We need a driverless machine that sweeps and washes town pavements, plus a station where it refills its own water. Councils can't find people for the early shift, and their ride-on sweepers are too big for footways. It has to clean a strip at least 950 mm wide, fit through a 1.2 m gap between bollards with its tools down, and turn round inside 4 m. It should climb 1:12 kerb ramps at 4 km/h and keep cleaning over them. It takes up grit, leaves and wrappers. It will hit kerbs, and people will walk right past it, so no single fault may keep the drives live after a stop.

It carries 63 kg of water and 40 kg of sweepings, and weighs no more than 550 kg full. One tank should last at least 45 minutes. It sweeps for four hours on a charge, with the drives averaging 1,100 W at 48 V, which is what the depots charge at. Whoever empties it shouldn't lift more than 25 kg at a time. It works in rain, but not in frost. The station gets a 3 x 1.3 m patch over a gully, a G3/4 mains water pipe and a 230 V supply. Refilling has to work with nobody there; in the evening somebody is around.

We'll build about 100 sets a year. We're a small sheet-metal and welding shop and can't pay for pressing or injection dies. Keep parts and bought-in work under €30,000 for a robot and station together.

The designer's answer:

**What the pavement asks**

I estimate 340 kg for the empty robot, but carry 370 in the load cases. With 63 kg of water and 40 kg of sweepings that makes 473 kg, or 4,640 N. The chassis has no springs, only pneumatic tyres, so on uneven paving two diagonal wheels may carry everything: 2,320 N each.

A 1:12 ramp takes 385 N, and rolling at 3% another 140. Four hub motors of 36 N m on 300 mm tyres push with 4 x 36 / 0.15 = 960 N, up to 85 rpm or 4.8 km/h. The station's own ramp is steeper, at 8.9 degrees, but so short that one axle climbs it at a time: about 360 N and the same 140.

**Turning inside 4 m**

Skid steering would scrub the paving and waste power. With front steering only, at locks of 31 and 19 degrees, the outer brush would sweep a circle of about 5.6 m. Steering both axles on a wheelbase of 810 mm brings that down to 3.6 m, so both axles are the same unit, one turned round.

Each wheel hangs on a 16 mm kingpin, and two tie rods lead to a worm servo of 80 N m. Wheels that are free to roll need about 54 N m at the crank straight ahead and 74 at full lock (friction 0.7, a quarter of the weight on each), but about 117 at full lock if the inner wheel carries its whole axle. So the servo must be stronger; that isn't in the model yet. With the brakes locked the wheels would need over 120 even straight ahead, so the robot steers only with its brakes open.

The axle beam is 50.8 x 3 mm square tube. The diagonal case bends it at its post with 2,320 N x 185 mm = 430 N m, which makes 52 MPa. Saw, laser and brake do nearly the whole frame in S235, and it is powder-coated after welding.

**Picking up on 1,100 W**

Suction alone loses. A mouth 460 wide and 42 high at 20 m/s needs 0.39 m³/s, and such a fan would take most of the power budget. A 250 mm broom between the axles throws the dirt up instead, and the air only has to carry it on: 0.12 m³/s gives 21 m/s in the 85 mm duct. The mouth is the narrowest place, with 47 mm after it in front of the broom and 85 in the duct, so lumps that get in also get through. Long flat pieces can still jam. The price is that whole cans and bottles are pushed ahead.

Two 446 mm side brushes feed the broom. Each leans 4 degrees, so that only its front and kerb side press on the ground; together they sweep about 1,070 mm. A plain hinged arm would change that lean as it rises, so I use a parallelogram with 185 mm links. Its actuator only pushes, and the rod can slide off its nut, so the brush floats. With the front wheels at a kink of 1:12, the ground under the brush's front edge, 750 mm ahead, is 63 mm higher or lower. The arm gives 94 up but only 45 down, and the bristles are pressed in by 8. So at the top of a ramp the front edge hangs about 10 mm over the ground for a moment.

The rear washing tool uses the same actuator and link shape, only wider. At its top the actuator has 1,500 N x 73 mm = 110 N m; a 25 kg tool needs 40. Each brush arm also swings inward by 13 degrees against a spring when a kerb or bollard pushes it.

Behind, a hooded spray bar and a 1,010 mm squeegee do the washing. The frame in the spray is stainless. The pump gives 1.2 L/min. Nothing sucks the water up again; the squeegee only wipes, which saves a second tank and fan.

**Tank, bins and covers**

The tank holds about 64 L to the brim, but the filler pipe dips 21 mm into it and is the only vent. That traps about 3 L of air, so it fills to 61. Tank, hopper and bins are rotationally moulded, as that needs only light tools. One 40 kg hopper would be too heavy to lift, so two bins share the load, at about 20 L each up to their window sills. They stand in the hopper, which comes out 700 mm to the right in a drawer.

Most large covers are vacuum-formed in 3 mm ASA. Injection moulding would make neater ribs, but its dies are ruled out, so fixings are glued on behind. Small closed shapes, such as the hood's shoulders and the filling head, are sintered in nylon without any tool.

**The station**

A plug-in water coupling would need exact parking and seals that wear. An open nozzle over a funnel is simpler: the funnel's mouth is 64 mm across and the jet 10, so the robot may stop 27 mm off. Post and arm could stand on the paving, but then every site would set its own nozzle height. I fix post and cabinet to one platform, whose gratings carry the tyres and let spills drain to the gully.

The arm stops 57 mm short of the lidar that drives past its tip. Someone will pull on it: 300 N on 430 mm bends its 25.4 x 2 mm tube with 129 N m, about 100 MPa. The nozzle stands only 10 mm over the funnel. That isn't a safe air gap by itself, so the inlet has a backflow preventer. A hand on the arm could be crushed against roof or lidar as the robot drives in, so the arm must rise to 100 mm above the lidar; whether the jet still meets the funnel has to be tested.

Automatic charging contacts would be welcome, but the cost aim rules them out while somebody is there each evening. The charger is plugged in by hand.

**Power and stopping**

The pack holds 125 Ah. The drives take 23 A for four hours, or 92 Ah, and the 24 V converter at most 12 more. Sixteen drives on one central board would mean long cables, so two boards, front and rear, feed eight each. Every drive has its driver built in and takes one cable with 48 V and CAN. The boards lie in welded boxes with gasketed lids and a grommet for each cable. Cables run along the frame and leave the floor through glands.

Each stop button opens two channels, and each channel has its own relay and contactor. Either contactor takes power off all drives, and the wheel brakes close.

**Building and servicing it**

The frame is welded and coated first. Steering and wheel hubs follow, then pickup, brush arms, rear tool, fixed side panels, electrics, tail, nose and tank. Squeegee, guard, brushes, wheels, hopper drawer, lid and doors come last, because they get in the way. Four knobs free the lid. With the right sill off, two more free the right side plate of the broom; with its bearing's grub screw undone, the broom slides off.

**Check against the brief**

- Strip of 950 mm: met for sweeping, about 1,070; missed for washing, about 820: the outer nozzles sit 330 mm off the middle, and from 56 mm up their 110-degree fans reach another 80. Hood and spray bar must widen, with more but smaller nozzles and the guide rollers further out, to wet 950 mm with the same 1.2 L/min.
- Gap of 1.2 m: met; 1,085 at the widest point of the brushes' travel.
- Turning inside 4 m: met by geometry, 3.6; full lock on uneven paving needs the stronger servos.
- 1:12 at 4 km/h: met by calculation, 525 N against 960.
- Cleaning over kerb ramps: missed at the top of a ramp, where the side brushes lift off for a moment; otherwise to be tested. The arms must give 63 mm down, not 45; their links' clearance has to be worked out.
- Grit, leaves and wrappers: to be tested.
- Payload: missed for water, about 61 of 63 kg; met for sweepings of about 1 kg/L or more, while leaves fill the bins sooner. A vent from the tank's top into the funnel must free the last 3 L. That leaves 1 L to spare, and a moulding 1% short each way loses 2, so the tank must be 10 mm higher, for another 1.5 L, and the first ones filled and weighed.
- 550 kg full: 443 to 473 estimated, to be weighed.
- 45 minutes a tank: met, 61 / 1.2 = 51.
- Four hours at 1,100 W: the capacity is there, about 104 of 125 Ah, until the pack has aged by 17%; its life must be asked of the maker, and the draw is to be tested.
- Charging at 48 V: the pack suits it, about 7 hours at 15 A; whether the depots' plugs fit its socket is still to be asked.
- Lifting 25 kg: met at the 40 kg payload, about 22 a bin; missed if wet sand fills a bin to its sill. Each bin must get two lift-out pails of about 8 L, no higher than the sill: with a heap of 1 L on top, 9 x 2 kg of wet sand and 1 kg of pail make 19 kg. Four heaped pails hold 36 L, so 40 kg then takes 1.1 kg/L.
- Single fault after a stop: two independent channels, to be tested.
- Hitting kerbs: the brush arms give way; the blow on wheels, kingpins and axle welds has to be worked out.
- People walking past: contact edge, four radars and sounder are drawn; the stopping distance must be calculated and tested.
- Rain: sealed boxes and coated steel, to be tested.
- Station on 3 x 1.3 m: met, 2.66 x 1.15 with the robot on it.
- G3/4 and 230 V: met, both low in the cabinet's left wall.
- Refilling with nobody there: to be tested; the robot may stop 27 mm off.
- No dies: met. For 100 sets a year, the shop's hours a set must still be added up.
- €30,000: not costed, so quotes are needed before release. Tube and sheet, shared lift parts, light moulds and charging by hand serve it.

The model below shows none of these six changes yet. Arm and bins can hurt someone, and hood, brush arms, servos and tank fall short of the brief, so all six hold up its release.

design.py (build123d, millimetres) builds the pieces and their assembly, and ends with product, the parts list, where each made piece names the folder of its shop programs. Its other words: bodies: what moves as one, the first standing still; joins: how the copies of a body hold; joints: a tree, each at 0 in the pose drawn; stops: copies that meet at the end of a range; loops: pins that close a linkage; couples: gears, screws, belts and cables; springs: their two ends; order: each copy with the way it comes from, and how far; show: about six seconds of the product at work; slings: cloth or cord fast to two bodies; carries: the load of its use; yearly: how many are made in a year; spec: the ratings, loads, sizes and flows of such a product; drives: what moves each axis; tools: tool points with their payload; harnesses: wires and cables with their ends, holds and runs, cut to length. Part 1 of 7:

FILE: design.py
"""Autonomous pavement sweeper, parked with its tools raised on its water refill station.

x runs forward from midway between the axles, y to the left, z up from the ground.
"""

import math
from functools import cache

from build123d import *


# ---- Stock
T09, T15, T19, T30, T48, T63, T79, T95, T127 = 0.91, 1.52, 1.9, 3.04, 4.76, 6.35, 7.94, 9.53, 12.7  # sheet gauges
TUBE, TUBE_WALL, TUBE_CORNER = 25.4, 2, 1  # light square tube, and the radius inside its corners
BEAM, BEAM_WALL = 50.8, 3  # chassis tube
TAPPED_WALL = 5  # tubes that are tapped
ANGLE, ANGLE_WALL = 50.8, 3
WALL, NYLON_WALL = 3, 2  # formed or printed ASA covers, and sintered nylon ones
HOPPER_WALL, TANK_WALL = 4, 7
VENT = 5  # hole in a tube that is welded shut
GLUE, THICK_GLUE, FOAM_TAPE = 0.15, 0.19, 2  # bond lines
EDGE_BREAK = 0.3  # ground on the cut edges of large pieces that a hand meets
PINCH = 0.5  # how far a clamp strip squeezes its rubber
RUN_OUT = 12  # how far a forming tool goes on past the trimmed rim
CLEAR = {3: 3.4, 3.5: 4, 4: 4.5, 5: 5.5, 6: 6.6, 8: 9, 10: 11}  # clearance holes
NUT_HOLE = {5: 7, 6: 8, 8: 10.5}  # for the pilots of DIN 929 weld nuts
SIDES = (-1, 1)  # right, left

# ---- Station
PLATFORM_REAR, PLATFORM_FRONT, PLATFORM_HALF = -684, 1385, 527
PLATFORM_L = PLATFORM_FRONT - PLATFORM_REAR
PLATFORM_X = (PLATFORM_FRONT + PLATFORM_REAR) / 2
KERB_H, BEARER_H = 53.975, 28.575
DECK_Z = T15 + KERB_H  # what the tyres stand on
GRATING_L, GRATING_W, GRATING_Y = 1008, 270, 366
GRATING_CELLS, GRATING_BAR = (30, 8), 5
BEARER_YS = (230, PLATFORM_HALF - 1.5 * TUBE)
SPINE_H = 47.625  # leaves 3.3 under the centre plates, so that they seat on the bearers
RAMP_L, RAMP_RIBS = 338, (PLATFORM_HALF - T63 / 2, 350, 175)
RAMP_ANGLE = math.degrees(math.asin((DECK_Z - T30) / RAMP_L))
CABINET_FACE, CABINET_BACK, CABINET_HALF, CABINET_TOP = 1335, 1639, 300, 1343
CABINET_LIP, PLINTH_TUBE, FRONT_FOOT = 22, 88.9, 120
PLINTH_H = PLINTH_TUBE + T30  # to the top of the cabinet's floor
HATCH_X, HATCH_Z, HATCH_W, HATCH_H = 1498, 620, 240, 760  # service hatch in the left wall
HATCH_SCREW_XS, HATCH_SCREW_ZS = [HATCH_X + a * 108 for a in SIDES], [HATCH_Z + b * 368 for b in (-1, 0, 1)]
HATCH_SCREWS = [(x, z) for x in HATCH_SCREW_XS for z in HATCH_SCREW_ZS]
MARKER, MARKER_Z, MARKER_CELL = 452, 955, 46
MARKER_ROWS = ("..#..#", "...#.#", "#..#..", "...##.", "#...##", "###.##")  # windows that the docking camera reads
RADIO_AT, SENSOR_HOLE = (200, 1152), 18.3  # the controller's aerial, in the corner of the marker
DOCK_SENSOR = (110, 600)  # faces the nose of the docked robot, 200 away
POST_X, POST_Y, POST_W, POST_D, POST_TOP = 517, 539, 114.3, 44.45, 1195
POST_HOLE, ARM_HOLE, ARM_SEAT, ARM_SEAT_R = 25, 19, TUBE + 0.2, 3  # for the hose in post and arm, and for the arm in the post
POST_BASE, POST_FOOT = (240, 90), (200, 78)
POST_SCREWS = [(a * 80, POST_Y + y) for a in SIDES for y in (15, 63)]
ARM_Z, ARM_END, ARM_HOLE_Y = 1166, 138, POST_Y + 25
ARM_ROOT = POST_Y + POST_D + 4  # the arm passes through the post and is welded to both its walls
FILL_X, FILL_Y = 512, 122  # nozzle over the filler
BARB_D, BARB_BORE, BARB_L = 9.4, 5.8, 16  # for the 12 x 9 hose
HOSE_Y, HOSE_Z, HOSE_HOLE, HOSE_DROP_X = 259, 16, 18, 1480  # water hose under the grating
WATER_AT, MAINS_AT = (1590, 150), (1420, 200)  # x and z of the inlets in the left wall
STATION_BOX_AT, CABINET_SCREW_Y = (1525, -110), 283
ANCHOR_HOLE, ANCHOR_X, ANCHOR_Y = 13, 1530, 250  # for M12 ground anchors
HOSE_SLEEVE_BORE, VALVE_HOLE = 15, 27
HOSE_CLIPS = [(1290, HOSE_Y, 0), (980, HOSE_Y, 0), (670, HOSE_Y, 0), (FILL_X, 440, 90)]  # x, y, heading
UPRIGHT_X, EARTH_AT = 1420, (1395, 170)  # in the cabinet
BOX_FEET = [(a * 45, b * 98) for a in SIDES for b in SIDES]

# ---- Running gear
AXLE_X, TRACK = 405, 700
TYRE_D, TYRE_W, TYRE_SHOULDER, RIM_D = 300, 120, 48, 160
AXLE_Z = DECK_Z + TYRE_D / 2
RIM_FACE, RIM_DISC, WHEEL_PCD, WHEEL_SCREWS = 48, 4, 130, 6
KINGPIN_Y, KINGPIN_D, SLEEVE_D, SLEEVE_L = 262, 16, 25, 60.8
KNUCKLE_WEB, KNUCKLE_W = 32.4, 70  # kingpin to the web's inner face
KNUCKLE_TOP = SLEEVE_L / 2 + 1.45 + T79  # a bush flange and 0.45 of play at each end
STATOR_FACE = KINGPIN_Y + KNUCKLE_WEB + T79 - TRACK / 2
STATOR_SCREWS = [(a * 22, b * 14) for a in SIDES for b in SIDES]
HUB_LEAD = 58  # the motor's cable leaves so far above the axle
STEER_ARM = (-100, 45)  # inclined for Ackermann steering
CRANK_X, CRANK_PIN = -35, (-75, 18)
CRANK_SCREWS = [(a * 14, b * 14) for a in SIDES for b in SIDES]
SERVO_Z, SERVO_MOTOR_X = 89, -70  # over the axle
SERVO_SCREWS = [(a * 45, b * 50) for a in SIDES for b in SIDES]
STEER_RANGE = 30
TRAVEL = 250  # how far the robot backs before its rear wheels reach the ramp
TIE_ROD_RUN = (STEER_ARM[0] - CRANK_X - CRANK_PIN[0], KINGPIN_Y - STEER_ARM[1] - CRANK_PIN[1])
TIE_ROD_L = math.hypot(*TIE_ROD_RUN)

# ---- Chassis and upper frame
FLOOR_Z, FLOOR_REAR, FLOOR_FRONT, FRAME_HALF = 455, -612, 610, 350
RAIL_Y, RAIL_REAR = 140, -480
RAIL_Z = FLOOR_Z - T48 - BEAM / 2
FRAME_Y, FRAME_TOP = FRAME_HALF - TUBE / 2, 925
TOP_RAIL_Z = FRAME_TOP - TUBE / 2
PILLAR_XS = (-420, -187, 287, FLOOR_FRONT - TUBE / 2)
TOP_RAIL_REAR = -560
TAIL_PILLAR_Y, TAIL_PILLAR_TOP = 236, 890
GLAND_D = 16  # M16 x 1.5
FLOOR_GLANDS = {
    "wheel 1": (AXLE_X, -225), "wheel 2": (AXLE_X, 225), "wheel 3": (-AXLE_X, 232), "wheel 4": (-AXLE_X, -232),
    "front steering": (300, 0), "rear steering": (-300, 0), "broom": (200, -215), "pickup lift": (-215, -92),
    "right brush": (570, -90), "left brush": (570, 90), "right lift": (570, -40), "left lift": (570, 40),
    "tool lift": (-462, -235), "guard": (580, 0)}
HOSE_GLAND, SOUNDER_AT = (-462, 235), (570, 250)
PLATE_GLANDS = {"right brush": (-90, 365), "left brush": (90, 365), "right lift": (-40, 315), "left lift": (40, 315), "guard": (0, 385)}

# ---- Parallel lifts of the brushes and the rear tool
LINK_L, LINK_GAP, LINK_WEB, LINK_END = 185, 120, 24, 14
PIN_D, PIN_HOLE, BUSH_D = 12, 12.2, 14
BASE_DEPTH, TOOL_BASE_DEPTH, HEAD_DEPTH = 47, 62, 29  # pin to the inside of the bracket's web
BRACKET_END = 16  # pin to the end of a bracket
BRUSH_LINK_W, TOOL_LINK_W = 55.5, 110.5
BRUSH_PIVOT_Z, BRUSH_SPLAY, BRUSH_RISE, BRUSH_DROP = 217, 17, 33, 31  # lowered, the leading bristles are pressed 8 into the ground
TOOL_PIVOT_Z, TOOL_RISE, TOOL_DROP = 165, 29, 36  # lowered, the tool stands on its castors
TOOL_PIVOT_X = -(AXLE_X + BEAM / 2 + T30 + TOOL_BASE_DEPTH)
RAM_SHUT, RAM_STROKE, RAM_EYE = 180, 100, 20  # lift actuator
BRUSH_RANGE, TOOL_RANGE = 45, 50
RAM_LEAD = (-38, 22, 90)
FRONT_PLATE_X, FRONT_PLATE_FOOT, FOLD_Y, BASE_ON_WING = 650, 203, 172, 55
SWING, SWING_POST, SWING_TAP, SWING_EAR, SWING_TAIL = 13, 25.4, 20, 24, 62  # a brush arm gives way inward until its disc lies behind the guard
SWING_PLAY, SWING_PIN = 1.5, 12  # end play of the welded fork on its post, and the shoulder length of its screws
SPRING_D, SPRING_WIRE, SPRING_FREE, SPRING_HOLE = 26, 4, 250, 8  # pulls with 380 N; an arm gives way to 80 N at its spindle

# ---- Side brushes
SPINDLE_X = 255  # from the base pins
BRUSH_TILT = 4  # the head leans along its splayed arm, so that only the front and kerb side of the brush sweep
BRUSH_D, BRUSH_DISC_D, BRUSH_FOOT, BRUSH_TOP = 446, 216, 164, 272
BRUSH_PCD, BRUSH_SHAFT, HUB_L, HUB_FLANGE = 66, 20, 40, 10
KEY_W, KEYWAY_TO = 6, 12.8  # DIN 6885 for a shaft of 20
SHELF_Z, GEARMOTOR_PCD, BRUSH_LEAD_Z = 318, 50, 395
DOME = [(62, 292), (82, 325), (87, 360), (78, 420), (54, 460), (28, 474), (0, 477)]  # radius, height
DOME_SEAM = [(-95, 366), (-35, 368), (10, 360), (45, 346), (70, 362), (95, 378)]
DOME_SCREWS, BOWL_SCREWS = [(0, 372), (0, 405)], [(0, -31), (0, 31)]

# ---- Front guard
GUARD_X, GUARD_LOW, GUARD_HIGH, GUARD_D, STRUT_D = 1152, 242, 417, 25.4, 22.225
GUARD_FLAT, GUARD_SWEEP, GUARD_BEND, GUARD_WING = 184, 28, 76, 62
STRUT_Y, UPRIGHT_Y, GUARD_TIE_X, GUARD_TIE_D = 140, 168, 975, 19.05
GUARD_SCREW_ZS = (285, 375)
EDGE_D, EDGE_OUT, EDGE_SOCKET = 8, GUARD_D / 2 + 1.5, (2, 0, -24)  # contact cord on the front of the hoop

# ---- Rear tool
HOOD_PROFILE = [(-755, 150), (-744, 366, 32), (-636, 366, 90), (-568, 255, 150), (-563, 150)]
HOOD_FOOT, HOOD_TOP, HOOD_IN, HOOD_OUT, HOOD_LEAN = 180, 366, 165, 452, 7
WHEEL_RECESS_X, WHEEL_RECESS_Y, WHEEL_RECESS_R = -599, 316, 110  # a rear tyre at full lock reaches x = -582
HOOD_SKIRT, HOOD_SKIRT_X, HOOD_SKIRT_DROP = (124, 30), -659, 10
HUMP_ROWS = (  # rows as for the skin
    (-772, 240, 285, 395, 325, 3.2, 4, 0), (-760, 268, 270, 412, 320, 3.1, 4, 0), (-730, 283, 266, 428, 320, 3, 4, 0),
    (-685, 285, 266, 429, 320, 3, 4, 0), (-642, 278, 270, 402, 318, 3, 4, 0), (-612, 258, 280, 345, 310, 3, 4, 0))
ARCH_SIDE = [(HOOD_IN, 150), (HOOD_IN, 270, 200), (146, 396, 44)]
ARCH_FOOT, ARCH_REAR, ARCH_FRONT = 196, -778, -722
BRIDGE_HALF, BRIDGE_FRONT, BRIDGE_PANEL, BRIDGE_NOTCH = 130, -660, (-758, -722), (-712, 90)
SHOULDER_COVER = [(-150, 346), (-240, 346), (-240, 430), (-140, 430), (-140, 402), (-153, 385)]
SHOULDER_LIP_X, SHOULDER_LIP_Z = -665, 328.5  # ahead of this x the rim is cut back to a land
SHOULDER_LIP = [(-150, 320), (-150, SHOULDER_LIP_Z), (-244, SHOULDER_LIP_Z), (-257, 335, 50), (-277, HOOD_TOP), (-277, 320)]
TOOL_WEB_X = TOOL_PIVOT_X - LINK_L * math.cos(math.radians(TOOL_RISE)) - HEAD_DEPTH - T30
TOOL_BEAM_X, TOOL_BEAM_HALF, HOOD_SCREW_YS = TOOL_WEB_X - TUBE / 2, 405, (-385, -200, 200, 385)
SPRAY_BAR, SPRAY_Z, SPRAY_HALF, SPRAY_INLET_Y, DRIP_VALVE_L = TUBE, 250, 360, 120, 38
TAIL_D, TAIL_HOLE = 8.4, 8.2  # every barb of the 10 x 8 hoses
NOZZLE_YS, ORIFICE = (-330, -165, 0, 165, 330), 0.5  # together they pass 1.2 L/min at 4 bar
MOUNT_X, KNOB_Z, KNOB_YS = -765, 316, (-84, -46, 46, 84)
YOKE_Z, SQUEEGEE_POST_D, SQUEEGEE_WALL = 280, 34.925, 4
SQUEEGEE_X, SQUEEGEE_W, SQUEEGEE_H, SQUEEGEE_TOP, SQUEEGEE_HALF = -834, 44.45, 31.75, 232, 425
SADDLE_SCREW_YS, BLADE_SCREW_YS = (-200, -48, 48, 200), (-380, -230, -60, 60, 230, 380)
SADDLE_SPRING_H = 0.6
BLADE_HALF, BLADE_FOOT, BLADE_T = 505, 161, 4  # the lip reaches 5 below the castors
ROLLER_Y, ROLLER_D, ROLLER_H, ROLLER_PIN = 407, 106, 26, 45
ROLLER_DISH, ROLLER_DISH_DEPTH = 50, 5
CASTOR_X, CASTOR_Y, CASTOR_TOP, CASTOR_D, CASTOR_TRAIL, CASTOR_DROP = -900, 301, 234, 46, 10, 45
CASTOR_KNOB_Z, CASTOR_SEAT = 284, 9

# ---- Pickup
BROOM_Z, BROOM_D, BROOM_CORE, BROOM_HALF = 246, 250, 80, 220
BROOM_WEAR = 30  # so far the broom can be set down in its slots as the bristles wear
BROOM_SHAFT, BROOM_PIN_YS = 19.05, (206, 326)  # one pin drives the broom, the other holds the shaft in the gear motor
PICKUP_REAR, PICKUP_FRONT, PICKUP_HALF_W, PICKUP_FOOT, PICKUP_TOP = -138, 175, 230, 162, 384
PICKUP_DROP, PICKUP_FLOAT = 70, 70  # down to level ground, and the slot in the rod's eye: at full stroke the pickup floats 40 up and 30 down
GAUGE_X, GAUGE_D, GAUGE_PIN = 164, 80, 25
GAUGE_Z = DECK_Z + PICKUP_DROP + GAUGE_D / 2  # on these wheels the broom is pressed in 4.5, and marks a stripe 66 wide
SKID_Z, SKID_RUN, SKID_RISE = DECK_Z + PICKUP_DROP + 8, 76, 38  # leads each gauge wheel up an edge as high as the float
MOUTH_Z = DECK_Z + PICKUP_DROP + 42  # the mouth is the narrowest place: 47 follow before the broom, 85 in the duct and 90 in the standpipe
CHEEK_Y, SIDE_PLATE_Y = PICKUP_HALF_W + T48, PICKUP_HALF_W + 2 * T48
SIDE_PLATE_KNOBS = [(-157, 262), (152, 345)]
BEARING_BOLTS, BEARING_FLANGE, GRUB_Z = 90, 11, 29  # UCFL204
BROOM_LEAD, BROOM_TIE = (150, -42, 50), (170, 345)
SKIRT_Z, SKIRT_DROP, SKIRT_T = PICKUP_FOOT + 12, 44, 3
FLAP_Z, FLAP_DROP, FLAP_SLIT_YS = MOUTH_Z + 12, 39, (-138, -46, 46, 138)  # air comes in through the 15 under the flap
SKIRT_SCREW_YS, SKIRT_SCREW_XS, LONG_SKIRT, SIDE_SKIRT = (-190, 0, 190), (-85, 85), 2 * PICKUP_HALF_W - 2, 232
DUCT_X, DUCT_D, DUCT_L = 120, 88.9, 150  # over the rising side of the broom; 0.12 m3/s makes 21 m/s in it
FUNNEL_Z, FUNNEL_L, FUNNEL_SLOPE = 262, 215, 33
RISER_D, RISER_L, RISER_WALL, RISER_T, RISER_PCD, RISER_SEAL_D = 114.3, 130, 6, 5, 152, 150
GLIDE_D, GLIDE_H = 150, 12
GUIDE_X, GUIDE_Y, GUIDE_D, GUIDE_L, GUIDE_PCD, GUIDE_BUSH_D = -205, PICKUP_HALF_W - BEAM / 2, 30, 400, 60, 45
GUIDE_FLANGE = 10  # two bushes stand flange to flange on each rod, 123 between their middles
OUTRIGGER_Z, OUTRIGGER_END = 311, GUIDE_X - 25
LUG_REACH, LUG_Y = 47, 26
BROOM_RAM_X, BROOM_RAM_Z = PICKUP_REAR - LUG_REACH, FLOOR_Z + LUG_REACH
BROOM_LUG_Z = BROOM_RAM_Z - RAM_SHUT - PICKUP_FLOAT
STRAP_XS, STRAP_Z, STRAP_SCREW_Z, COVER_BOSS_Z = (-15, 55), 332, 352, 238

# ---- Hopper, tank and electrics
HOPPER_X, HOPPER_L, HOPPER_W, HOPPER_Z, HOPPER_H = (PILLAR_XS[1] + PILLAR_XS[2]) / 2, 390, 620, 543, 341
MOULD_PLAY = 5  # at each side of a rotomoulded vessel, whose sizes stray by 1%
BEAD_R, BEAD_DEPTH = 60, 8
HOPPER_MOUTH, HOPPER_MOUTH_R, STANDPIPE_D, STANDPIPE_H = (346, 574), 16, 101.6, 240
BIN_L, BIN_W, BIN_H, BIN_Y, BIN_R, BIN_GRIP_Z = 338, 279, 335, 144, 12, 285
HOPPER_STUDS = [(a * 178, b * 150) for a in SIDES for b in SIDES]  # beside the bins
HOPPER_STUD_D, HOPPER_STUD_L, HOPPER_STUD_HOLE, HOPPER_WASHER_T = 5, 16, 8, 1.2  # the wide holes let the hopper grow with heat
FOAM, SEAL_GAP, GRIP_T, HOPPER_WEB_T = 12, 8.5, 10, 5
BULB_W, BULB_H, BULB_GAP = 20, 24, 18.5  # the seal over the hopper, and the gap that it closes
HOPPER_LID_Z = HOPPER_Z + HOPPER_H + BULB_GAP
BAY = PILLAR_XS[2] - PILLAR_XS[1] - TUBE
SLIDE_L, SLIDE_T, SLIDE_Z, SLIDE_STAGE = 700, 19, 571, 350  # two stages carry the hopper out clear of the door and the lid
SLIDE_SCREWS, SLIDE_BEARER_H, SLIDE_BEARER_TOP = [(x, 0) for x in (-280, -95, 95, 280)], 50, 601
PAWL_L, PAWL_HOLE, PAWL_Z = 68, 5.2, SLIDE_BEARER_TOP + TUBE / 2
FILTER, FILTER_H, FILTER_FLANGE, FILTER_RIM = (260, 520), 70, (304, 544), 4
PLEATS, PLEAT_PITCH = 32, 7  # 2.2 m2 for 432 m3/h
FILTER_SCREWS = [(a * 143, b * 200) for a in SIDES for b in (-1, 0, 1)]
FILTER_BOX, FILTER_BOX_H, FAN_Y, FAN_PCD = (272, 532), 88, 120, 236
RAPPER_AT, RAPPER_PCD, SUCTION_AT = (0, -90), 72, (-95, -30)  # on the fan plate
FAN_Z, FAN_OUTLET = HOPPER_LID_Z + FILTER_BOX_H + 2 * T48, (-172, -68, 42)
EXHAUST_D, EXHAUST_WALL, SPIGOT_L = 76, 2, 30
VENT_Y, VENT_Z = FAN_Y + FAN_OUTLET[1], 847  # in the tail panel, under the wing
TANK_X, TANK_L, TANK_W, TANK_Z, TANK_H = (PILLAR_XS[2] + PILLAR_XS[3]) / 2, 269, 630, 640, 430
TANK_OUTLET_Y, LEVEL_Y, TANK_MOUTH, TANK_SHOULDER = 272, -230, 64, 60
TANK_PAD, TANK_PAD_Y, TANK_PAD_Z = 5, 220, TANK_Z + 32
STRAP_W, LINER_T, LINER_GAP, STRAP_GAP = 40, 5, 4, 7  # the liner is squeezed to its gap, and the feet stand clear of the rails
STRAP_TOP = TANK_Z + TANK_H + LINER_GAP + T48
TANK_PORTS = [(TANK_OUTLET_Y, TAIL_HOLE), (LEVEL_Y, 13)]
BATTERY_X, BATTERY = -455, (250, 380, 350)
BATTERY_FEET = [(a * 105, b * 204) for a in SIDES for b in SIDES]
TRAY_Z, TRAY_WINDOW_X, TRAY_WINDOW = 833, -226, (56, 400)
LADDER_X, LADDER_ZS = TRAY_WINDOW_X + TRAY_WINDOW[0] / 2, (812, 712, 612)  # cables come down from the tray on a slotted plate
LADDER_YS = {"traction": -187, "tool lift": -160, "wheel 4": -130, "pickup lift": -70, "rear steering": -13, "wheel 3": 130, "pump": 160, "control": 186}
LADDER_LEG = ("pickup lift", "rear steering")
COIL_TIES = [(-260, y) for y in (-135, 0, 135)]
ZONE_BOARD, SAFETY_BOARD, BOARD_T, STANDOFF = (110, 240), (130, 170), 1.6, 10
ZONE_HOLES = [(a * 50, b * 110) for a in SIDES for b in (-1, 0, 1)]
SAFETY_HOLES = [(a * 60, b * 80) for a in SIDES for b in SIDES] + [(46, 0)]
DRIVE_PORTS = [(34, 26 * k - 91) for k in range(8)]
SUPPLY_PORT, LINK_PORT, AUX_PORTS, SENSOR_PORTS = (-12, -98), (-38, 95), [(-38, y) for y in (-50, -18, 50)], [(18 * k - 34, 112) for k in range(5)]
ZONE_PORTS = dict(enumerate([SUPPLY_PORT, *DRIVE_PORTS, LINK_PORT, *AUX_PORTS, *SENSOR_PORTS], 1))  # by the number of the socket
SAFETY_PORTS = {**{n: (55, 19 * k - 66.5) for k, n in enumerate((3, 4, 9, 13, 14, 15, 16, 1))},
                **{n: (20 * k - 40, s * 75) for s, row in zip(SIDES, ((7, 5, 10, 17, 2), (8, 6, 11, 18, 19))) for k, n in enumerate(row)}}
ZONE_BOX, SAFETY_BOX = (-68, -170, 68, 142), (-72, -106, 90, 106)  # least x and y, greatest x and y, about the board
BOX_H, BOX_POST, BOX_GASKET, ENTRY_Z, ENTRY_HOLE, SUPPLY_Z, SUPPLY_HOLE = 87.5, 80, 6, 70, 12.5, 18, 20.5
FRONT_BOARD_X, REAR_BOARD_X = 440, -350
CONTACTORS_AT, RESISTOR_AT, CONVERTER_AT, PUMP_AT = [(-385, -250), (-280, -250)], (-215, -265), (-350, 225), (-305, 272)
CHARGE_AT = (-480, 760)  # x and z in the left rear quarter
CONTACTOR_FEET, RESISTOR_FEET, CONVERTER_FEET = [(-36, 0), (36, 0)], [(0, -42), (0, 42)], [(-66, 0), (66, 0)]
STUD_Y, STUD_Z = 14, 58  # a contactor's main terminals
RELAY_AT, RELAY_FEET = (-335, -303), [(-30, 0), (30, 0)]
PUMP_FEET = [(a * 25, b * 38) for a in SIDES for b in SIDES]
BULKHEAD_Z, BULKHEAD_H, COMPUTER_Y, SAFETY_Y = 770, 200, -140, 140
CANOPY_HALF, CANOPY_REACH = 285, 90
COMPUTER_FEET = [(a * 50, b * 108) for a in SIDES for b in SIDES]

# ---- Skin. Rows: x at the waist, half width, bottom, top, widest line, fullness above and below, lean
WAIST_Z, BODY_HALF, TAIL_X, TAIL_R, NOSE_SEAM = 940, 368, -630, 100, 625
NOSE_ROWS = (
    (600, 371, 451, 1132, 760, 3.6, 6.0, 0), (755, 364, 458, 1120, 745, 3.7, 5.6, -0.04), (880, 352, 465, 1099, 730, 3.9, 5.1, -0.11),
    (966, 324, 472, 1064, 710, 4.4, 4.6, -0.17), (991, 297, 483, 1038, 700, 4.3, 4.2, -0.2), (1033, 170, 552, 904, 680, 3.0, 3.0, -0.25),
    (1045, 46, 655, 752, 690, 2.5, 2.5, -0.25))
LID_ROWS = (
    (-577, 340, 800, 1112, 880, 3.3, 3, 0.6), (-570, 346, 795, 1117, 880, 3.3, 3, 0.6), (-510, 358, 790, 1126, 880, 3.3, 3, 0.52),
    (-130, 364, 790, 1146, 880, 3.3, 3, 0.32), (250, 365, 790, 1145, 880, 3.3, 3, 0.14), (640, 363, 790, 1129, 880, 3.05, 3, 0))
CAP_OUTLINE = [(-338, 5, 26), (338, 5, 26), (306, 180, 115), (0, 199, 2200), (-306, 180, 115)]
CAP_H, CAP_CROWN, CAP_BOW, CAP_PEAK = 58, 330, 1700, 62  # height, radii up and across, place of the peak
POD_X, POD_L, POD_TOP, POD_Y = 247, 205, 1018, 378
GRIP_Z, GRIP_DEPTH, GRIP_HOLE, GRIP_HOLE_XS = 974, 24, 54, (-60, -30, 0, 30, 60)  # the recess in each pod
PANEL_DEPTH, SILL_DEPTH, PANEL_EDGE = 12, 22, 7
PANEL_RIM = BODY_HALF - PANEL_DEPTH
SHORT_BOSS, LONG_BOSS = 15, 25  # bonded fixings behind panels and sills
DOOR_OUTLINE = [(-458, 936, 10), (-178, 526, 40), (292, 526, 40), (429, 936, 10)]
FRONT_QUARTER_OUTLINE = [(434, 936, 10), (298, 530, 10), (338, 503, 10), (545, 497, 200), (621, 474, 12), (621, 936, 10)]
REAR_QUARTER_OUTLINE = [(-640, 550), (-395, 550), (-240, 510), (-187, 531), (-403, 848), (-640, 848)]
SILL_OUTLINE = [
    (-487, 546, 10), (-487, 434, 10), (-290, 420, 110), (-215, 310, 120), (-203, 198, 10), (-142, 198, 10), (-128, 281, 50),
    (135, 281, 60), (162, 198, 10), (208, 198, 10), (222, 330, 120), (275, 412, 70), (590, 420, 60), (655, 446, 10),
    (545, 493, 200), (336, 499, 20), (296, 516, 20), (-195, 516, 20), (-240, 505, 60), (-395, 546, 60)]
SILL_SCOOP, SCOOP_DEPTH = [(-292, 450, 16), (-183, 303, 50), (188, 303, 50), (262, 450, 16)], 5  # leaves a flared rim round each wheel arch
BROOM_COVER_OUTLINE = [(-137, 198, 10), (156, 198, 10), (131, 276, 55), (-124, 276, 45)]
TAIL_PANEL_OUTLINE = [(-260, 641, 60), (260, 641, 60), (260, 908, 10), (-260, 908, 10)]
BUMPER_X, BUMPER_END = -640, -490
BUMPER_OUTLINE = [(-420, 432), (420, 432), (420, 548), (318, 548, 40), (255, 636, 40), (-255, 636, 40), (-318, 548, 40), (-420, 548)]
TAIL_LAMP_Z, TAIL_LAMP_L, TAIL_RECESS, TAIL_LAMP_HOLE = 568, 460, 8, 10.5
BUMPER_RECESSES = [(TAIL_LAMP_L + 56, 66, TAIL_LAMP_Z - 10, TAIL_RECESS), (360, 24, 486, 5)]  # width, height, z, depth
SIDE_LAMP, SIDE_LAMP_TILT, SIDE_LAMP_HOLE = (-440, 510), 28, 7
SILL_DRAIN = [(135, 498), (255, 498)]  # a slot under the door
SILL_BOSS_Z, QUARTER_BOSS_ZS, QUARTER_BOSS_X = 474, (600, 790), 470
TAIL_BOSS_ZS, BUMPER_BOSS_ZS = (690, 860), (475, 608)
HINGE_Z, HINGE_XS, HINGE_SCREWS, CATCH_X = 521, (-85, 195), [(-30, BODY_HALF - FRAME_Y), (30, BODY_HALF - FRAME_Y)], 20
DOOR_TUBE, DOOR_BAR_Z, DOOR_BAR_XS, DOOR_RIB_FOOT = 12.7, 884, (-400, 395), HINGE_Z + 17
DOOR_TAPE_W, DOOR_TAPE_T = 9, 1
DOOR_FRAME_Y, DOOR_RIB_XS = BODY_HALF - WALL - DOOR_TAPE_T - DOOR_TUBE / 2, [x + s * 32 for x, s in zip(HINGE_XS, SIDES)]
LOCK_X, LOCK_SCREWS = -271, [(-26, 0), (26, 0)]  # under the top rail
STAY_XS, STAY_Z, STAY_LUG_Z, STAY_D = [x - TUBE / 2 for x in PILLAR_XS[1:3]], 885, 868, 2.5
STAY_THIMBLE_D, STAY_THIMBLE_H = 7, 4.5
RADAR, SIDE_RADAR_X, FRONT_RADAR_Z, REAR_RADAR_Z = (60, 36, 14), 55, 790, 720  # they look through the covers
LID_FOOT_XS, NOSE_SCREW_ZS, WING_SCREW_XS = (-330, 395), (565, 615), (-540, -480)
NOSE_TAB_X, NOSE_TAB_T, INSERT_D = 570, 8, 7
GUTTER_REAR, GUTTER_FRONT, GUTTER_FOOT = 591, 668, 944  # under the seam of lid and nose
GUTTER_ROWS = ((560, 355, 790, 1124.6, 880, 3.15, 3, 0), (NOSE_SEAM, 354.5, 790, 1121.2, 880, 3.12, 3, 0), (700, 377, 770, 1150, 880, 3.12, 3, 0))
ROOF_SEAL_W, ROOF_SEAL_H = 9, 8
LIDAR_X, LIDAR_Z, LIDAR_D, LIDAR_H, LIDAR_LEAD = 798, 1137, 103, 72, -30
LIDAR_HOLES = [(LIDAR_X + LIDAR_LEAD, 25), (LIDAR_X, 22)]  # in the nose: for the cable, and for screw, washer and key
LIDAR_THREAD = 6.35  # 1/4-20 UNC
LIDAR_BOSS = [(57, 0, 0), (64, 11, 4), (80, 21, 9), (108, 33, 11)]  # radius, drop, tilt
LIDAR_BOSS_RIM = (98, 85)
STOP_AT, STOP_NORMAL = (730, 308, 1051.8), (0.08, 0.75, 0.66)
STOP_HOLE = 22.5  # IEC 60947-5-1
LAMP_Y, LAMP_Z, LAMP_POCKET, LAMP_BACK = 238, 706, 150, 960
SENSOR_POCKETS = [(104, 56, 966, 975), (150, 156, 828, 1004)]  # width, height, z, x of the back wall
CAMERA_ZS, CAMERA_SCREW_Y = (966, 866), 28
SONAR_X, SONAR_Y, SONAR_Z, SONAR_D = 1118, 72, 660, 30
REAR_SONAR_Y, REAR_SONAR_Z = 205, 815  # under the wing, for backing off the station
SEAM_W = 4.763  # the seams in the cheeks of the nose are routed slots
NOSE_SEAMS = [[(620, 590), (640, 535), (700, 492)], [(743, 660), (775, 590), (880, 545)]]
WING_AT, WING_SLOPE, WING_T, WING_PILOT = (-640, 0, 916), 24, 10, 2.3
WING_OUTLINE = [(66, -324), (66, 324), (-104, 324, 60), (-128, 0, 1800), (-104, -324, 60)]
WING_BOW_X, WING_BOW_R = 16, 1200
WING_HOLES = [(x, s * y) for s in SIDES for x, y in ((0, 136), (-96, 136), (-73, 295), (25, 305))]
WING_LEVELS = [(850, 370, -700), (885, 374, -738), (945, 384, -694), (1010, 376, -660)]  # z, half width, rear x
WING_SIDE = [(-738, 851), (-406, 851), (-488, 972, 30), (-636, 996, 30), (-738, 905)]
REFLECTOR_AT, REFLECTOR = (-592, 379, 946), (96, 22)
FILLER_PLATE, FILLER_AT, FUNNEL_D, RADOME_Z = (104, 262), (506, 66), 50, 1141


# ======================================================================== features that many pieces share

def cos(degrees):
    return math.cos(math.radians(degrees))


def sin(degrees):
    return math.sin(math.radians(degrees))


def circle_of(diameter, count, start=0):
    """Points on a bolt circle."""
    return [(diameter / 2 * cos(start + 360 * k / count), diameter / 2 * sin(start + 360 * k / count)) for k in range(count)]


def outline(corners):
    """Sketch of a polygon; a third number rounds that corner."""
    points = [c[:2] for c in corners]
    clockwise = sum(a[0] * b[1] - a[1] * b[0] for a, b in zip(points, points[1:] + points[:1])) < 0
    with BuildSketch() as sketch:
        Polygon(*(points[::-1] if clockwise else points), align=None)
        for x, y, radius in (c for c in corners if len(c) == 3):
            fillet(sketch.vertices().sort_by_distance((x, y, 0))[0], radius)
    return sketch.sketch


def oblong(width, height, radius=0, at=(0, 0)):
    """Sketch of a rectangle with round corners."""
    with BuildSketch() as sketch:
        with Locations(at):
            RectangleRounded(width, height, radius) if radius else Rectangle(width, height)
    return sketch.sketch


def slot(start, end, width):
    """Sketch of a bar with round ends about two points."""
    with BuildSketch() as sketch:
        SlotCenterPoint(((start[0] + end[0]) / 2, (start[1] + end[1]) / 2), end, width)
    return sketch.sketch


def discs(diameter, points=((0, 0),)):
    with BuildSketch() as sketch:
        with Locations(*points):
            Circle(diameter / 2)
    return sketch.sketch


def shrunk(shape, inset):
    """A sketch, offset inward."""
    with BuildSketch() as sketch:
        add(shape)
        if inset:
            offset(amount=-inset, kind=Kind.INTERSECTION)
    return sketch.sketch


def channel(width, depth, t, radius=None):
    """Section of a bent U: its back lies on the first axis, its legs rise along the second."""
    radius, half = radius or t, width / 2
    return outline([(-half, depth), (-half, 0, radius + t), (half, 0, radius + t), (half, depth),
                    (half - t, depth), (half - t, t, radius), (t - half, t, radius), (t - half, depth)])


def bent_angle(first, second, t, radius):
    """Section of a bent L with its outer corner at the origin."""
    return outline([(first, 0), (first, t), (t, t, radius), (t, second), (0, second), (0, 0, radius + t)])


def along_z(sketch, z0, z1, mode=Mode.ADD):
    """Extrudes an (x, y) sketch in the piece that is being built."""
    extrude(Plane.XY.offset(z0) * sketch, amount=z1 - z0, dir=(0, 0, 1), mode=mode)


def along_x(sketch, x0, x1, mode=Mode.ADD):
    """Extrudes a (y, z) sketch."""
    extrude(Plane.YZ.offset(x0) * sketch, amount=x1 - x0, dir=(1, 0, 0), mode=mode)


def along_y(sketch, y0, y1, mode=Mode.ADD):
    """Extrudes an (x, z) sketch."""
    extrude(Plane.XZ.offset(-y0) * sketch, amount=y1 - y0, dir=(0, 1, 0), mode=mode)


def about_z(profile, mode=Mode.ADD):
    """Revolves (radius, z) corners."""
    revolve(Plane.XZ * outline(profile), Axis.Z, mode=mode)


CUT, KEEP = Mode.SUBTRACT, Mode.INTERSECT


def plate(shape, t, *openings):
    """A flat piece on z = 0."""
    with BuildPart() as flat:
        along_z(shape, 0, t)
        for opening in openings:
            along_z(opening, 0, t, CUT)
    return flat.part


def deburred(flat, side=1):
    """A flat piece with its outline and windows broken on the upper side, or with -1 on the lower."""
    with BuildPart() as piece:
        add(flat)
        face = piece.faces().sort_by(Axis.Z)[-1 if side > 0 else 0]
        chamfer([edge for edge in face.edges() if not edge.is_closed], EDGE_BREAK)
    return piece.part


def turned(profile):
    with BuildPart() as piece:
        about_z(profile)
    return piece.part


def round_tube(d, wall, length):
    return plate(discs(d), length, discs(d - 2 * wall))


def box_tube(along, w, h, wall, start, end):
    """Adds a length of rectangular tube on one of the three axes."""
    along(oblong(w, h, wall + TUBE_CORNER), start, end)
    along(oblong(w - 2 * wall, h - 2 * wall, TUBE_CORNER), start, end, CUT)


def other_hand(piece):
    """The left piece to a right one."""
    with BuildPart() as left:
        add(piece.mirror(Plane.XZ))
    return left.part


def ring(x, half, bottom, top, mid, above, below, lean):
    """Points round one section of the skin, a superellipse that leans about the waist."""
    points = []
    for k in range(32):
        c, s = cos(11.25 * k - 90), sin(11.25 * k - 90)
        power, high = (above, top - mid) if s > 0 else (below, mid - bottom)
        r = (abs(c) ** power + abs(s) ** power) ** (-1 / power)
        z = mid + r * s * high
        points.append(Vector(x + lean * (z - WAIST_Z), half * r * c, z))
    return points


@cache
def skin(runs, inset=0):
    """A solid lofted through runs of rows, which meet in creases; inset gives the room inside an even wall."""
    strips = []
    for rows in runs:
        rails = [Edge.make_spline(list(p), parameters=list(range(len(rows)))).geom_adaptor() for p in zip(*(ring(*r) for r in rows))]
        strips.append([])
        for u in (0, 1) if len(rows) == 2 else [k / 3 for k in range(3 * len(rows) - 2)]:
            points = [Vector(rail.Value(u)) for rail in rails]
            normals = [(points[(k + 1) % len(rails)] - points[k - 1]).cross(Vector(rail.DN(u, 1))).normalized() for k, rail in enumerate(rails)]
            strips[-1].append((points, normals))
    rear, front = ([Vector(way, 0, -way * row[-1]).normalized()] * len(rails) for way, row in ((-1, runs[0][0]), (1, runs[-1][-1])))
    faces, rims = [], []
    for i, strip in enumerate(strips):
        beside = {0: strips[i - 1][-1][1] if i else rear, len(strip) - 1: strips[i + 1][0][1] if i + 1 < len(strips) else front}
        wires = []
        for j, (points, normals) in enumerate(strip):
            mitred = [p - (a + b) * (inset / (1 + a.dot(b))) for p, a, b in zip(points, normals, beside.get(j, normals))]
            wires.append(Wire([Edge.make_spline(mitred, periodic=True, parameters=list(range(len(points) + 1)))]))
        faces += Shell.make_loft(wires).faces()
        rims += wires
    return Solid(Shell([Face(rims[0]), *faces, Face(rims[-1])])).fix()


def tray(corners, depth, inset):
    """A drafted, round-edged pad on z = 0: the outside of a formed panel or, inset, its tool."""
    with BuildPart() as pad:
        extrude(Plane.XY.offset(-RUN_OUT) * shrunk(outline(corners), inset - 0.6), amount=RUN_OUT + depth - inset, taper=3)
        fillet(pad.edges().group_by(Axis.Z)[-1], PANEL_EDGE - inset)
    return pad.part


def formed_panel(corners, depth):
    with BuildPart() as panel:
        add(tray(corners, depth, 0))
        add(tray(corners, depth, WALL), mode=CUT)
        split(bisect_by=Plane.XY)
    return panel.part


# ======================================================================== standard parts

def hexagon(across_flats):
    with BuildSketch() as sketch:
        RegularPolygon(across_flats / 2, 6, major_radius=False)
    return sketch.sketch


@cache
def cap_screw(d, length):
    """ISO 4762, or ASME B18.3 in the inch size."""
    head, key = {3: (5.5, 2.5), 4: (7, 3), 5: (8.5, 4), 6: (10, 5), 6.35: (9.5, 4.76), 8: (13, 6), 10: (16, 8)}[d]
    with BuildPart() as screw:
        about_z([(0, -length), (d / 2, -length), (d / 2, 0), (head / 2, 0), (head / 2, d), (0, d)])
        along_z(hexagon(key), 0.45 * d, d, CUT)
    return screw.part


@cache
def button_screw(d, length):
    """ISO 7380."""
    head, key = {3: (5.7, 2), 4: (7.6, 2.5), 5: (9.5, 3), 6: (10.5, 4), 8: (14, 5), 10: (17.5, 6)}[d]
    with BuildPart() as screw:
        about_z([(0, -length), (d / 2, -length), (d / 2, 0), (head / 2, 0), (0.46 * head, 0.25 * d), (0.65 * key, 0.55 * d), (0, 0.55 * d)])
        along_z(hexagon(key), 0.2 * d, d, CUT)
    return screw.part


@cache
def tapping_screw(d, length):
    """ISO 7049."""
    with BuildPart() as screw:
        about_z([(0, -length), (0.1 * d, -length), (d / 2, 0.8 * d - length), (d / 2, 0), (0.95 * d, 0), (0.95 * d, 0.48 * d), (0.63 * d, 0.83 * d), (0, 0.83 * d)])
        along_z(oblong(d, 1), 0.4 * d, d, CUT)
        along_z(oblong(1, d), 0.4 * d, d, CUT)
    return screw.part


SHOULDER_SCREWS = {12: (10, 16, 18, 9, 6), 16: (12, 18, 24, 11, 8)}  # ISO 7379: thread, its length, head, its height, key


@cache
def shoulder_screw(d, length):
    thread, tail, head, high, key = SHOULDER_SCREWS[d]
    with BuildPart() as screw:
        about_z([(0, -length - tail), (thread / 2, -length - tail), (thread / 2, -length), (d / 2 - 0.02, -length),
                 (d / 2 - 0.02, 0), (head / 2, 0), (head / 2, high), (0, high)])
        along_z(hexagon(key), high / 2, high, CUT)
    return screw.part


@cache
def lock_nut(d):
    """ISO 7040."""
    flats, high, collar = {5: (8, 4.7, 6.2), 8: (13, 6.8, 9.2), 10: (16, 8.4, 11.4), 12: (18, 10.8, 14.4)}[d]
    with BuildPart() as nut:
        along_z(hexagon(flats), 0, high)
        along_z(discs(flats - 1.5), high, collar)
        along_z(discs(d), 0, collar, CUT)
    return nut.part


def make_counter_nut():
    """ISO 4032 M10."""
    return plate(hexagon(16), 8.4, discs(10))


WELD_NUT_SIZES = {5: (10, 4, 0.8), 6: (11, 5, 1), 8: (14, 6.5, 1.25)}  # DIN 929: flats, height, pitch


@cache
def weld_nut(d):
    flats, high, _ = WELD_NUT_SIZES[d]
    return plate(hexagon(flats), high, discs(d))


@cache
def flanged_bush(bore, length):
    """Polymer bush, 0.06 over its seat; its 1 mm flange lies on z = 0 and its sleeve goes down."""
    r = bore / 2
    return turned([(r + 0.03, -length), (r + 1.03, -length), (r + 1.03, 0), (r + 4, 0), (r + 4, 1), (r + 0.03, 1)])


@cache
def make_cable_gland(cable=7):
    """M16 x 1.5, drawn closed on its cable."""
    with BuildPart() as gland:
        along_z(discs(GLAND_D), -8, 0)
        along_z(hexagon(19), 0, 5)
        along_z(discs(18), 5, 18)
        along_z(discs(cable), -8, 18, CUT)
    return gland.part


def panel_nut(d, across_flats):
    return plate(hexagon(across_flats), 5, discs(d))


def make_lidar_washer():
    """ISO 7093 M6."""
    return plate(discs(18), 1.6, discs(6.4))


@cache
def standoff(d, flats, length):
    with BuildPart() as spacer:
        along_z(hexagon(flats), 0, length)
        along_z(discs(d), -6, 0)
        along_z(discs(d), length - 2 * d - 1, length, CUT)
    return spacer.part


# ======================================================================== station

def make_platform_pan():
    """Floor of the platform; it is anchored over a gully, and spilt water leaves by the drain holes"""
    return deburred(plate(oblong(PLATFORM_L, 2 * PLATFORM_HALF), T15, discs(50, [(x, y) for x in (-700, 0, 700) for y in (-GRATING_Y, 0, GRATING_Y)]),
                          discs(ANCHOR_HOLE, [(x, s * 455) for x in (-950, 250, 950) for s in SIDES])))


def make_right_kerb():
    with BuildPart() as kerb:
        box_tube(along_x, TUBE, KERB_H, TUBE_WALL, -PLATFORM_L / 2, PLATFORM_L / 2)
    return kerb.part


def make_left_kerb():
    with BuildPart() as kerb:
        add(make_right_kerb())
        along_y(discs(HOSE_HOLE, [(FILL_X - PLATFORM_X, HOSE_Z - T15 - KERB_H / 2)]), -TUBE, TUBE, CUT)
    return kerb.part


def make_kerb_cap():
    return plate(oblong(TUBE, KERB_H, TUBE_WALL + TUBE_CORNER), T19)


def cabinet_joint_holes(z):
    """For the hose, and for the sleeves of the two screws that hold the cabinet to the platform"""
    along_x(discs(HOSE_HOLE, [(y, z) for y in (-CABINET_SCREW_Y, HOSE_Y, CABINET_SCREW_Y)]), -TUBE, TUBE, CUT)


def crush_sleeve(bore):
    """Welded through a tube, so that the screw doesn't squash it"""
    with BuildPart() as sleeve:
        along_z(discs(HOSE_HOLE - 0.1), 0, TUBE)
        along_z(discs(bore), 0, TUBE, CUT)
        chamfer(sleeve.edges().filter_by(GeomType.CIRCLE), 0.5)
    return sleeve.part


def make_kerb_sleeve():
    return crush_sleeve(CLEAR[8])


def make_plinth_sleeve():
    """Tapped M8."""
    return crush_sleeve(8)


def make_end_kerb():
    with BuildPart() as kerb:
        box_tube(along_y, TUBE, KERB_H, TUBE_WALL, TUBE - PLATFORM_HALF, PLATFORM_HALF - TUBE)
        cabinet_joint_holes(HOSE_Z - T15 - KERB_H / 2)
    return kerb.part


def make_bearer():
    with BuildPart() as bearer:
        box_tube(along_x, TUBE, BEARER_H, TUBE_WALL, TUBE - PLATFORM_L / 2, PLATFORM_L / 2 - TUBE)
        along_y(discs(HOSE_HOLE, [(FILL_X - PLATFORM_X, HOSE_Z - T15 - BEARER_H / 2)]), -TUBE, TUBE, CUT)
    return bearer.part


def make_spine():
    """Catches the centre plates when they give under a foot"""
    with BuildPart() as spine:
        box_tube(along_x, TUBE, SPINE_H, TUBE_WALL, TUBE + 10 - PLATFORM_L / 2, PLATFORM_L / 2 - TUBE - 10)
    return spine.part


def make_centre_plate():
    with BuildPart() as tread:
        along_x(channel(2 * BEARER_YS[0], KERB_H - BEARER_H, T30), -GRATING_L / 2, GRATING_L / 2)
    return tread.part


@cache
def make_grating():
    pitch = [(size - GRATING_BAR) / count for size, count in zip((GRATING_L, GRATING_W), GRATING_CELLS)]
    with BuildPart() as grating:
        with BuildSketch():
            Rectangle(GRATING_L, GRATING_W)
            with GridLocations(*pitch, *GRATING_CELLS):
                Rectangle(pitch[0] - GRATING_BAR, pitch[1] - GRATING_BAR, mode=CUT)
        extrude(amount=KERB_H - BEARER_H)
    return grating.part


def make_ramp_plate():
    return deburred(plate(oblong(RAMP_L, 2 * PLATFORM_HALF, at=(-RAMP_L / 2, 0)), T30))


def make_ramp_rib():
    toe = 0.1  # the rib stops short of the toe, where it would be too thin to cut
    run, rise = RAMP_L * cos(RAMP_ANGLE), RAMP_L * sin(RAMP_ANGLE)
    return plate(outline([(0, 0), (0, rise), (-run * (1 - toe), rise * toe), (-run * (1 - toe), 0)]), T63)


def make_plinth_beam():
    with BuildPart() as beam:
        box_tube(along_y, TUBE, PLINTH_TUBE, TUBE_WALL, T30 - CABINET_HALF, CABINET_HALF - T30)
        cabinet_joint_holes(HOSE_Z - PLINTH_TUBE / 2)
    return beam.part


def make_plinth():
    with BuildPart() as plinth:
        along_z(channel(2 * CABINET_HALF, CABINET_BACK - PLATFORM_FRONT, T30), 0, PLINTH_TUBE)
    return plinth.part

def make_plinth_sole():
    """Takes the cabinet's two ground anchors, which are tightened through the holes in its floor"""
    return plate(oblong(60, 2 * (CABINET_HALF - T30)), T48, discs(ANCHOR_HOLE, [(0, s * ANCHOR_Y) for s in SIDES]))


def cabinet_plan():
    near = CABINET_FACE + CABINET_LIP
    return outline([(near, -CABINET_HALF), (CABINET_BACK, -CABINET_HALF, 4), (CABINET_BACK, CABINET_HALF, 4), (near, CABINET_HALF)])


def shifted(points, by):
    return [(x + by[0], y + by[1]) for x, y in points]


def make_cabinet_floor():
    return plate(cabinet_plan(), T30, discs(VALVE_HOLE, [(HOSE_DROP_X, HOSE_Y)]), discs(32, [(ANCHOR_X, s * ANCHOR_Y) for s in SIDES]),
                 discs(NUT_HOLE[5], shifted(BOX_FEET, STATION_BOX_AT)))


def make_cabinet_roof():
    return deburred(plate(cabinet_plan(), T19))


def make_cabinet_body():
    with BuildPart() as body:
        section = channel(2 * CABINET_HALF, CABINET_BACK - CABINET_FACE - CABINET_LIP, T19)
        along_z(Pos(CABINET_BACK, 0) * Rot(0, 0, 90) * section, PLINTH_H, CABINET_TOP - T19)
        along_y(oblong(HATCH_W - 50, HATCH_H - 50, 10, (HATCH_X, HATCH_Z)), 0, CABINET_HALF, CUT)
        for d, places in ((CLEAR[4], HATCH_SCREWS), (VALVE_HOLE, [WATER_AT]), (GLAND_D + 0.3, [MAINS_AT])):
            along_y(discs(d, places), 0, CABINET_HALF, CUT)
    return body.part


def make_cabinet_front():
    """A shallow tray with four folded edges and relieved corners."""
    high, relief = CABINET_TOP - FRONT_FOOT, 3 * T19
    with BuildPart() as front:
        along_y(channel(2 * CABINET_HALF, CABINET_LIP, T19), relief - high / 2, high / 2 - relief)
        along_x(channel(high, CABINET_LIP, T19), relief - CABINET_HALF, CABINET_HALF - relief)
        along_z(discs(SENSOR_HOLE, shifted([RADIO_AT, DOCK_SENSOR], (0, -FRONT_FOOT - high / 2))), 0, T19, CUT)
    return front.part


def make_cabinet_upright():
    """Props the roof and carries the sensor's cable"""
    with BuildPart() as upright:
        box_tube(along_z, TUBE, TUBE, TUBE_WALL, PLINTH_H, CABINET_TOP - T19)
        along_x(discs(VENT, [(0, PLINTH_H + 20)]), 0, TUBE, CUT)
    return upright.part


def make_hose_clip():
    with BuildPart() as clip:
        along_z(oblong(26, 30, 3), T15, T15 + 2)
        along_x(outline([(-9, T15), (9, T15), (9, HOSE_Z + 9, 8), (-9, HOSE_Z + 9, 8)]), -6, 6)
        along_x(discs(12, [(0, HOSE_Z)]), -6, 6, CUT)
    return clip.part


@cache
def hose_liner(hole, bore, length):
    """Keeps a hose or cable off the edges of a hole; its flange lies on z = 0."""
    return turned([(bore / 2, -length), (hole / 2 + 0.15, -length), (hole / 2 + 0.15, 0), (hole / 2 + 2, 0), (hole / 2 + 2, 2), (bore / 2, 2)])


def make_earth_stud():
    return turned([(0, 0), (6, 0), (6, 3), (2.5, 3), (2.5, 16), (0, 16)])


def make_hatch_bar():
    """Stiffens the opening from inside and takes the hatch's screws"""
    return plate(oblong(20, HATCH_H, 2, (0, HATCH_Z)), T48, discs(4, [(0, z) for z in HATCH_SCREW_ZS]))


def make_cabinet_hatch():
    return deburred(plate(oblong(HATCH_W, HATCH_H, 8, (HATCH_X, HATCH_Z)), T19, discs(CLEAR[4], HATCH_SCREWS)), -1)


def make_marker_plate():
    return deburred(plate(oblong(MARKER, MARKER, 2), T19, discs(SENSOR_HOLE, shifted([RADIO_AT], (0, -MARKER_Z)))), -1)


def make_marker_mask():
    """The docking target: the bright plate shows through its windows. Webs of 3 keep the dark cells in one piece."""
    lit = {(c, r) for r, row in enumerate(MARKER_ROWS) for c, cell in enumerate(row) if cell == "#"}
    spans = [(c, r, dc, dr) for c, r in sorted(lit) for dc in (0, 1) for dr in (0, 1) if {(c + dc, r), (c, r + dr), (c + dc, r + dr)} <= lit]
    with BuildPart() as mask:
        with BuildSketch():
            Rectangle(8 * MARKER_CELL, 8 * MARKER_CELL)
            for c, r, dc, dr in spans:
                with Locations(((2.5 - c - dc / 2) * MARKER_CELL, (2.5 - r - dr / 2) * MARKER_CELL)):
                    Rectangle((1 + dc) * MARKER_CELL - 3, (1 + dr) * MARKER_CELL - 3, mode=CUT)
        extrude(amount=T09)
    return deburred(mask.part, -1)


def make_station_aerial():
    return turned([(0, -20), (9, -20), (9, 0), (12, 0), (12, 11, 10), (0, 11)])


def make_dock_sensor():
    return turned([(0, -35), (9, -35), (9, 0), (12, 0), (12, 5, 1), (0, 5)])


def post_plate(size, t, holes):
    """One of the two plates under the post, notched for the hose."""
    back = PLATFORM_HALF + POST_BASE[1]
    return plate(oblong(*size, 6, (0, back - size[1] / 2)), t, slot((FILL_X - POST_X, PLATFORM_HALF - 5), (FILL_X - POST_X, POST_Y + 24), 28), *holes)


def make_post_base():
    """Welded to the kerb"""
    return post_plate(POST_BASE, T127, [discs(8, POST_SCREWS)])


def make_post_foot():
    """Its slots, and shims under it, set the nozzle over the filler"""
    return post_plate(POST_FOOT, T63, [slot((x, y - 4), (x, y + 4), CLEAR[8]) for x, y in POST_SCREWS])


def make_post():
    with BuildPart() as post:
        box_tube(along_z, POST_W, POST_D, BEAM_WALL, T127 + T63, POST_TOP)
        along_y(discs(POST_HOLE, [(FILL_X - POST_X, HOSE_Z + 5)]), -POST_D, 0, CUT)
        along_y(arm_seat(), -POST_D, POST_D, CUT)
    return post.part


def arm_seat():
    return oblong(ARM_SEAT, ARM_SEAT, ARM_SEAT_R, (FILL_X - POST_X, ARM_Z))


def make_post_web():
    """Ties the post's base to the side of the kerb"""
    top, toe = KERB_H - 2, PLATFORM_HALF + 80
    return plate(outline([(PLATFORM_HALF, T127), (toe, T127), (toe, T127 + 8), (POST_Y, top), (PLATFORM_HALF, top)]), T63)


def tube_plug(width, depth, wall, length):
    """Goes in once the hose has been led into the arm."""
    bore = (width - 2 * wall + 0.06, depth - 2 * wall + 0.06)
    with BuildPart() as cap:
        along_z(oblong(width, depth, wall + TUBE_CORNER), 0, 3)
        along_z(oblong(*bore, TUBE_CORNER), -length, 0)
        along_z(oblong(bore[0] - 5, bore[1] - 5, TUBE_CORNER), -length, 0, CUT)
    return cap.part


def make_post_cap():
    return tube_plug(POST_W, POST_D, BEAM_WALL, 14)


def make_arm_plug():
    return tube_plug(TUBE, TUBE, TUBE_WALL, 10)


def make_fill_arm():
    with BuildPart() as arm:
        box_tube(along_y, TUBE, TUBE, TUBE_WALL, ARM_END, ARM_ROOT)
        along_z(discs(ARM_HOLE, [(0, ARM_HOLE_Y)]), -TUBE, TUBE_WALL + TUBE_CORNER - TUBE / 2, CUT)
        along_z(discs(CLEAR[3.5], [(0, ARM_END + 9)]), -TUBE, 0, CUT)
    return arm.part


def make_fill_head():
    """Plugs the arm and turns the water down into the filler."""
    neck, plug = ARM_END - FILL_Y, TUBE - 2 * TUBE_WALL - 0.4
    with BuildPart() as head:
        along_y(oblong(TUBE, TUBE, 2), -13, neck)
        along_y(oblong(plug, plug, 2), neck, neck + 18)
        about_z([(0, -16), (8, -16), (10, -TUBE / 2), (0, -TUBE / 2)])
        along_y(discs(BARB_D, [(0, 3)]), neck + 18, neck + 18 + BARB_L)
        along_y(discs(BARB_BORE, [(0, 3)]), -4, neck + 18 + BARB_L, CUT)
        along_z(discs(10), -16, 9, CUT)
        along_z(discs(2.8, [(0, neck + 9)]), -TUBE, -2.6, CUT)
    return head.part
